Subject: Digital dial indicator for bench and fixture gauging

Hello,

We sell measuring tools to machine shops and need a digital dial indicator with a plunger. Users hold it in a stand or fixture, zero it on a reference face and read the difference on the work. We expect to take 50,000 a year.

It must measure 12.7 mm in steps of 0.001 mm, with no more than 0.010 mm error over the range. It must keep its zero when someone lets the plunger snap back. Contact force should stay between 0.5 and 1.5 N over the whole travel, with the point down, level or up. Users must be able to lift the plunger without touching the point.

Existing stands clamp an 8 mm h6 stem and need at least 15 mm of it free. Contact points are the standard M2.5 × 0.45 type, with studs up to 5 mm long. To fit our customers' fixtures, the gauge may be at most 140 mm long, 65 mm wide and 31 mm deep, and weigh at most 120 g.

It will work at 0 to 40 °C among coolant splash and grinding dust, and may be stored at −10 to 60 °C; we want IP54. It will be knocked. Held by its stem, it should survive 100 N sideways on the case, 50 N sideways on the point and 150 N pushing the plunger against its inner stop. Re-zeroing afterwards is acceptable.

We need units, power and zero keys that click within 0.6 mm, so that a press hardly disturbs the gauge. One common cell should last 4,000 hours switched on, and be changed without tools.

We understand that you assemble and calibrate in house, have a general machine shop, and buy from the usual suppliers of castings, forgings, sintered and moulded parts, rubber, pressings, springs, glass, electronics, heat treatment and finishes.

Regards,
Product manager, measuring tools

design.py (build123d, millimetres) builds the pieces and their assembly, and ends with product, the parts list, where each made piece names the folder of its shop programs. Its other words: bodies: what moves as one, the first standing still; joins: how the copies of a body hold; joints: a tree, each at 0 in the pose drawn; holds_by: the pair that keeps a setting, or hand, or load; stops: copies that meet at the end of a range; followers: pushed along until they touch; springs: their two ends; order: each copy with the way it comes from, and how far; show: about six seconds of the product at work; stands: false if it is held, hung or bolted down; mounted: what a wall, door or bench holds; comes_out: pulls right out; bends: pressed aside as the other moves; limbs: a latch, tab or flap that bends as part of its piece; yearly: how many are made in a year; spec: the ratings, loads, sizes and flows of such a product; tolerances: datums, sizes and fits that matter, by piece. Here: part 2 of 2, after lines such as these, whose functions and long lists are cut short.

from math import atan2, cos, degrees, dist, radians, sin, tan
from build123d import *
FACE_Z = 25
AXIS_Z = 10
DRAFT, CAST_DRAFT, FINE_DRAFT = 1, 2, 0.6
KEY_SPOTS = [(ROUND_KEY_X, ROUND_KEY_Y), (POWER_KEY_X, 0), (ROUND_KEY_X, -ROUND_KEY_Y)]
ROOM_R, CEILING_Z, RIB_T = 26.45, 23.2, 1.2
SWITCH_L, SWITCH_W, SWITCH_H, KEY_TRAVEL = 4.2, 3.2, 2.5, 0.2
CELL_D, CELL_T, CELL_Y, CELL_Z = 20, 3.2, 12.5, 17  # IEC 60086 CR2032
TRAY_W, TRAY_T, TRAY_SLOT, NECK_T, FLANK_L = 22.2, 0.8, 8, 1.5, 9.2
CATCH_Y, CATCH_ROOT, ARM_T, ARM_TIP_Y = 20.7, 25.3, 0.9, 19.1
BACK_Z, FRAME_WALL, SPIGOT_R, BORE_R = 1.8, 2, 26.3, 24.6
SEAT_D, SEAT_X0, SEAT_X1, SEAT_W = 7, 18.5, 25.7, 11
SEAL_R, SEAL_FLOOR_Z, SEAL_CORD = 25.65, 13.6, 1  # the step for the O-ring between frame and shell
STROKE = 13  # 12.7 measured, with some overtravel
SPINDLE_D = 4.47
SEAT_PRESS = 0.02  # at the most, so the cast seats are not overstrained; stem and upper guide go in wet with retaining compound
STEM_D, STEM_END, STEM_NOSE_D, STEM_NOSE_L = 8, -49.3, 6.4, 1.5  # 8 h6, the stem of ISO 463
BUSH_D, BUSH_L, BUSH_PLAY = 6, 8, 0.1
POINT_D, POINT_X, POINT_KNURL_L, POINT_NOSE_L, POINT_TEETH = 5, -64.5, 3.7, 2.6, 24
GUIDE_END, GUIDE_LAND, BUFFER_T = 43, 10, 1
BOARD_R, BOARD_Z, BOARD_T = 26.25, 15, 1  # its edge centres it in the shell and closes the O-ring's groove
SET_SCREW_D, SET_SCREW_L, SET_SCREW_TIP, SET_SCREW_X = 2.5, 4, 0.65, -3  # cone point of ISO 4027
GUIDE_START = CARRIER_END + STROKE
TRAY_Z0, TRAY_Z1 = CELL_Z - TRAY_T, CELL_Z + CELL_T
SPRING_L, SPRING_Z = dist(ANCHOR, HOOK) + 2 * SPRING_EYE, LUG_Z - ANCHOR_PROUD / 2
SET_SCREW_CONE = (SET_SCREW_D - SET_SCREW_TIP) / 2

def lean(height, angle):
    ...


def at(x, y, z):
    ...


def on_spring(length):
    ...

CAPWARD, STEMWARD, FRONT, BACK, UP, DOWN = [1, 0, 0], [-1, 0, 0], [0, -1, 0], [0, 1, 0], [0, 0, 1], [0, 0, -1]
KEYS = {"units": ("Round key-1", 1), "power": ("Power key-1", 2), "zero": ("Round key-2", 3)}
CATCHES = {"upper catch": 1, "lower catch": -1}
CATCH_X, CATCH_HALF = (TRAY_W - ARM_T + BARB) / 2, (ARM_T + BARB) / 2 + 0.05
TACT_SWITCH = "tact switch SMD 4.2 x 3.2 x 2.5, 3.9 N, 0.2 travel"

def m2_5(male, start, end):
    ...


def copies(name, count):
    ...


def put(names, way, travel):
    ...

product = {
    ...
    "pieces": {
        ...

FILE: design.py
        "Case seal": {"bought": "ORING 51x1"},
        "Set screw, thread lock": {"bought": "cone-point set screw ISO 4027 M2.5 x 4", "material": "steel", "finish": "blackened steel", "grams": 0.1,
                                   "threads": [m2_5(True, 0, SET_SCREW_CONE - SET_SCREW_L)]},
        "Guide pin": {"bought": "ISO2338 2x14"},
        "Dowel": {"bought": "ISO2338 2.5x6"},
        "Switch": {"bought": TACT_SWITCH, "finish": "black plastic", "grams": 0.1},
        "Switch plunger": {"bought": TACT_SWITCH, "finish": "black plastic", "grams": 0.01},

        "Display": {"bought": "reflective TN LCD glass 41 x 23 x 1.5, 4 x 12 segments, 3 V", "material": "glass", "finish": "#8b9a9a plastic", "grams": 4},
        "Connector strip": {"bought": "sponge-sided elastomeric zebra connector 41 x 7.3 x 2.8", "material": "silicone", "finish": "#e8a0a8 rubber", "grams": 0.6},
        "Cell": {"bought": "CR2032 lithium coin cell 3 V 220 mAh", "material": "stainless steel", "finish": "stainless steel", "grams": 3},
        "Board screw": {"bought": "TAPPING 1.7x6"},
        "Case screw": {"bought": "TAPPING 2.2x16"},
        "Plate screw": {"bought": "ISO7045 M2x5"},
        "Cover screw": {"bought": "ISO7045 M2x5"},
    },
    "bodies": {
        "housing": ["Frame-1"],
        # The buffer lies loose on the spindle under the top stop, and is taken to move with them
        "spindle": ["Spindle-1", "Contact point-1", "Ball-1", "Buffer-1", "Top stop-1", "Lifting cap-1", "Carrier-1", "Set screw, thread lock-1", "Guide pin-1", "Scale-1", "Anchor pin-2"],
        "drawer": ["Drawer-1", "Cell-1"],
        **{name: [copy, copy.replace("key", "core"), f"Switch plunger-{n}"] for name, (copy, n) in KEYS.items()},
    },
    "joins": [
        # Sleeve, cap and anchor pins grip by straight knurls, which are drawn as plain rounds
        ["Stem-1", "Frame-1", "press"], ["Upper guide-1", "Frame-1", "press"], ["Sleeve-1", "Upper guide-1", "press"],
        ["Anchor pin-1", "Frame-1", "press"], ["Anchor pin-2", "Carrier-1", "press"], ["Guide pin-1", "Carrier-1", "press"],
        ["Ball-1", "Contact point-1", "press"], ["Lifting cap-1", "Top stop-1", "press"], ["Dowel-1", "Frame-1", "press"], ["Dowel-2", "Frame-1", "press"],
        ["Bush-1", "Stem-1", "glue"], ["Scale-1", "Carrier-1", "glue"], ["Drawer gasket-1", "Shell-1", "glue"], ["Lens-1", "Shell-1", "glue"], ["Display pad-1", "Board-1", "glue"],
        *[[part, "Board-1", "solder"] for part in ["Plus contact-1", "Minus contact-1", *copies("Switch", 3)]],
    ],
    "joints": [
        {"name": "measure", "type": "slide", "on": "housing", "moves": "spindle", "at": at(0, 0, AXIS_Z), "axis": CAPWARD, "range": [0, STROKE]},
        {"name": "battery", "type": "slide", "on": "housing", "moves": "drawer", "at": at(0, CELL_Y, CELL_Z), "axis": UP, "range": [0, 27], "comes_out": True,
         "holds_by": ["Drawer-1", "Shell-1"]},
        # The range is the switch's; a key's rubber gives about 0.2 more under the finger
        *[{"name": name, "type": "slide", "on": "housing", "moves": name, "at": at(*KEY_SPOTS[n - 1], FACE_Z), "axis": BACK, "range": [0, KEY_TRAVEL]} for name, (_, n) in KEYS.items()],
    ],
    "stops": [
        {"joint": "measure", "at": 0, "between": ["Buffer-1", "Upper guide-1"]},
        {"joint": "measure", "at": STROKE, "between": ["Carrier-1", "Upper guide-1"]},
        {"joint": "battery", "at": 0, "between": ["Drawer-1", "Shell-1"]},
        *[{"joint": name, "at": 0, "between": [copy, "Shell-1"]} for name, (copy, _) in KEYS.items()],
        *[{"joint": name, "at": KEY_TRAVEL, "between": [f"Switch plunger-{n}", f"Switch-{n}"]} for name, (_, n) in KEYS.items()],
    ],
    "limbs": [{"name": name, "of": "Drawer-1", "box": [[side * CATCH_X - CATCH_HALF, CATCH_Y - 2, TRAY_Z0 - 0.1], [side * CATCH_X + CATCH_HALF, CATCH_ROOT, TRAY_Z1 + 0.1]],
               "at": at(side * (TRAY_W - ARM_T) / 2, CATCH_ROOT, CELL_Z), "axis": [0, side, 0], "range": [0, 5]} for name, side in CATCHES.items()],
    "followers": [{"joint": name, "between": [name, "Shell-1"], "toward": -1} for name in CATCHES],
    "springs": [{"copy": "Spring-1", "from": ["housing", list(on_spring(0).position)], "to": ["spindle", list(on_spring(SPRING_L).position)]}],
    "bends": [["Plus contact-1", "Cell-1"], ["Minus contact-1", "Cell-1"]],
    "order": [
        {"put": ["Frame-1"]},
        put("Stem-1", STEMWARD, 15), put("Upper guide-1", CAPWARD, 15), put("Bush-1", STEMWARD, 10),
        put(copies("Dowel", 2), FRONT, 6), put("Anchor pin-1", BACK, 12), put("Guide plate-1", BACK, 15), put(copies("Plate screw", 2), BACK, 12),
        {"group": "carrier", "steps": [{"put": ["Carrier-1"]}, put("Guide pin-1", DOWN, 8), put("Anchor pin-2", BACK, 8)]},
        {"put": ["@carrier"], "path": [[STROKE / 2, 0, 0], [0, 0, 4], [0, -15, 0]]},
        # The spring's hooks go sideways round the pins, under their heads
        put("Spindle-1", STEMWARD, 95), put("Set screw, thread lock-1", BACK, 8), put("Spring-1", BACK, 8), put("Scale-1", FRONT, 5),
        put("Sleeve-1", CAPWARD, 16), put("Buffer-1", CAPWARD, 5), put("Top stop-1", CAPWARD, 8), put("Lifting cap-1", CAPWARD, 8),
        {"group": "point", "steps": [{"put": ["Contact point-1"]}, put("Ball-1", STEMWARD, 4)]},
        put("@point", STEMWARD, 8),
        {"group": "board", "steps": [{"put": ["Board-1"]}, put(copies("Switch", 3) + copies("Switch plunger", 3), FRONT, 5), put(["Plus contact-1", "Minus contact-1", "Display pad-1"], FRONT, 8)]},
        {"group": "front", "steps": [
            {"put": ["Shell-1"]}, put(["Round key-1", "Round key-2", "Power key-1", "Display-1"], BACK, 18),
            put([*copies("Round core", 2), "Power core-1"], BACK, 8), put("Connector strip-1", BACK, 15),
            put("@board", BACK, 15), put(copies("Board screw", 4), BACK, 12), put("Lens-1", FRONT, 5), put("Drawer gasket-1", UP, 5)]},
        put("Case seal-1", FRONT, 5), put("@front", FRONT, 15), put(copies("Case screw", 4), BACK, 20),
        put("Gasket-1", BACK, 5), put("Back cover-1", BACK, 5), put(copies("Cover screw", 4), BACK, 8),
        {"group": "drawer", "steps": [{"put": ["Drawer-1"]}, put("Cell-1", FRONT, 6)]},
        put("@drawer", UP, 28),
    ],
    "show": [
        *[{"move": {name: travel}, "seconds": 0.25} for name in ("power", "units", "zero") for travel in (KEY_TRAVEL, 0)],
        {"move": {"measure": 12.7}, "seconds": 1.3}, {"move": {"measure": 5}, "seconds": 0.8}, {"move": {"measure": 0}, "seconds": 0.6},
        {"move": {"battery": 20}, "seconds": 1}, {"move": {"battery": 0}, "seconds": 1},
    ],
    "stands": False,
    "mounted": ["Stem-1"],
    "spec": {"size": [126, 28, 58], "grams": 100, "volts": 3, "ip": 54, "mates": [["Spindle-1", "M2.5"]],
             "work": [{"drive": "measure", "by": "finger", "out": "measure", "travel": 12.7}], "celsius": [-10, 60],
             "loads": [{"joint": "measure", "newtons": 150}, {"on": "Shell-1", "newtons": 100, "way": DOWN}, {"on": "Contact point-1", "newtons": 50, "way": DOWN}]},

    "tolerances": {
        "Frame": {"general": "ISO 2768-mK", "datums": [[0, BORE_R + 0.5, BOARD_Z], [-SEAT_X1 + 3, 0, AXIS_Z]],
                  "features": [{"at": [side * (SEAT_X1 - 3), 0, AXIS_Z], "size": "H6", "position": 0.03} for side in (1, -1)]
                  + [{"at": [0, SEAL_R, BOARD_Z - SEAL_CORD / 2], "size": "js9"}]},
        "Shell": {"general": "ISO 2768-mK", "features": [{"at": [0, lean(BOARD_Z - SEAL_CORD / 2 - AXIS_Z, FINE_DRAFT) - ROOM_R, BOARD_Z - SEAL_CORD / 2], "size": "JS12"}]},
        "Board": {"general": "ISO 2768-mK", "datums": [[0, BORE_R + 0.5, 0]], "features": [{"at": [0, 0, 0], "place": 0.1}]},
        "Stem": {"general": "ISO 2768-fH", "features": [{"at": [STEM_D / 2, 0, BUSH_L], "size": "h6", "ra": 0.4}, {"at": [(SEAT_D + SEAT_PRESS) / 2, 0, 3 - SEAT_X1 - STEM_END], "size": "h5"},
                                                        {"at": [0, 0, BUSH_L / 2], "d": BUSH_D, "size": "H12"}]},
        "Bush": {"general": "ISO 2768-fH", "features": [{"at": [0, 0, BUSH_L / 2], "size": "H6"}, {"at": [(BUSH_D - BUSH_PLAY) / 2, 0, BUSH_L / 2], "size": "h8"}]},
        "Upper guide": {"general": "ISO 2768-fH", "features": [{"at": [0, 0, GUIDE_END - GUIDE_START - GUIDE_LAND / 2], "size": "H6"},
                                                               {"at": [(SEAT_D + SEAT_PRESS) / 2, 0, 4], "size": "h6"}]},
        "Spindle": {"general": "ISO 2768-fH", "features": [{"at": [SPINDLE_D / 2, 0, -POINT_X], "size": [0, 0.005], "ra": 0.2}]},
    },
}
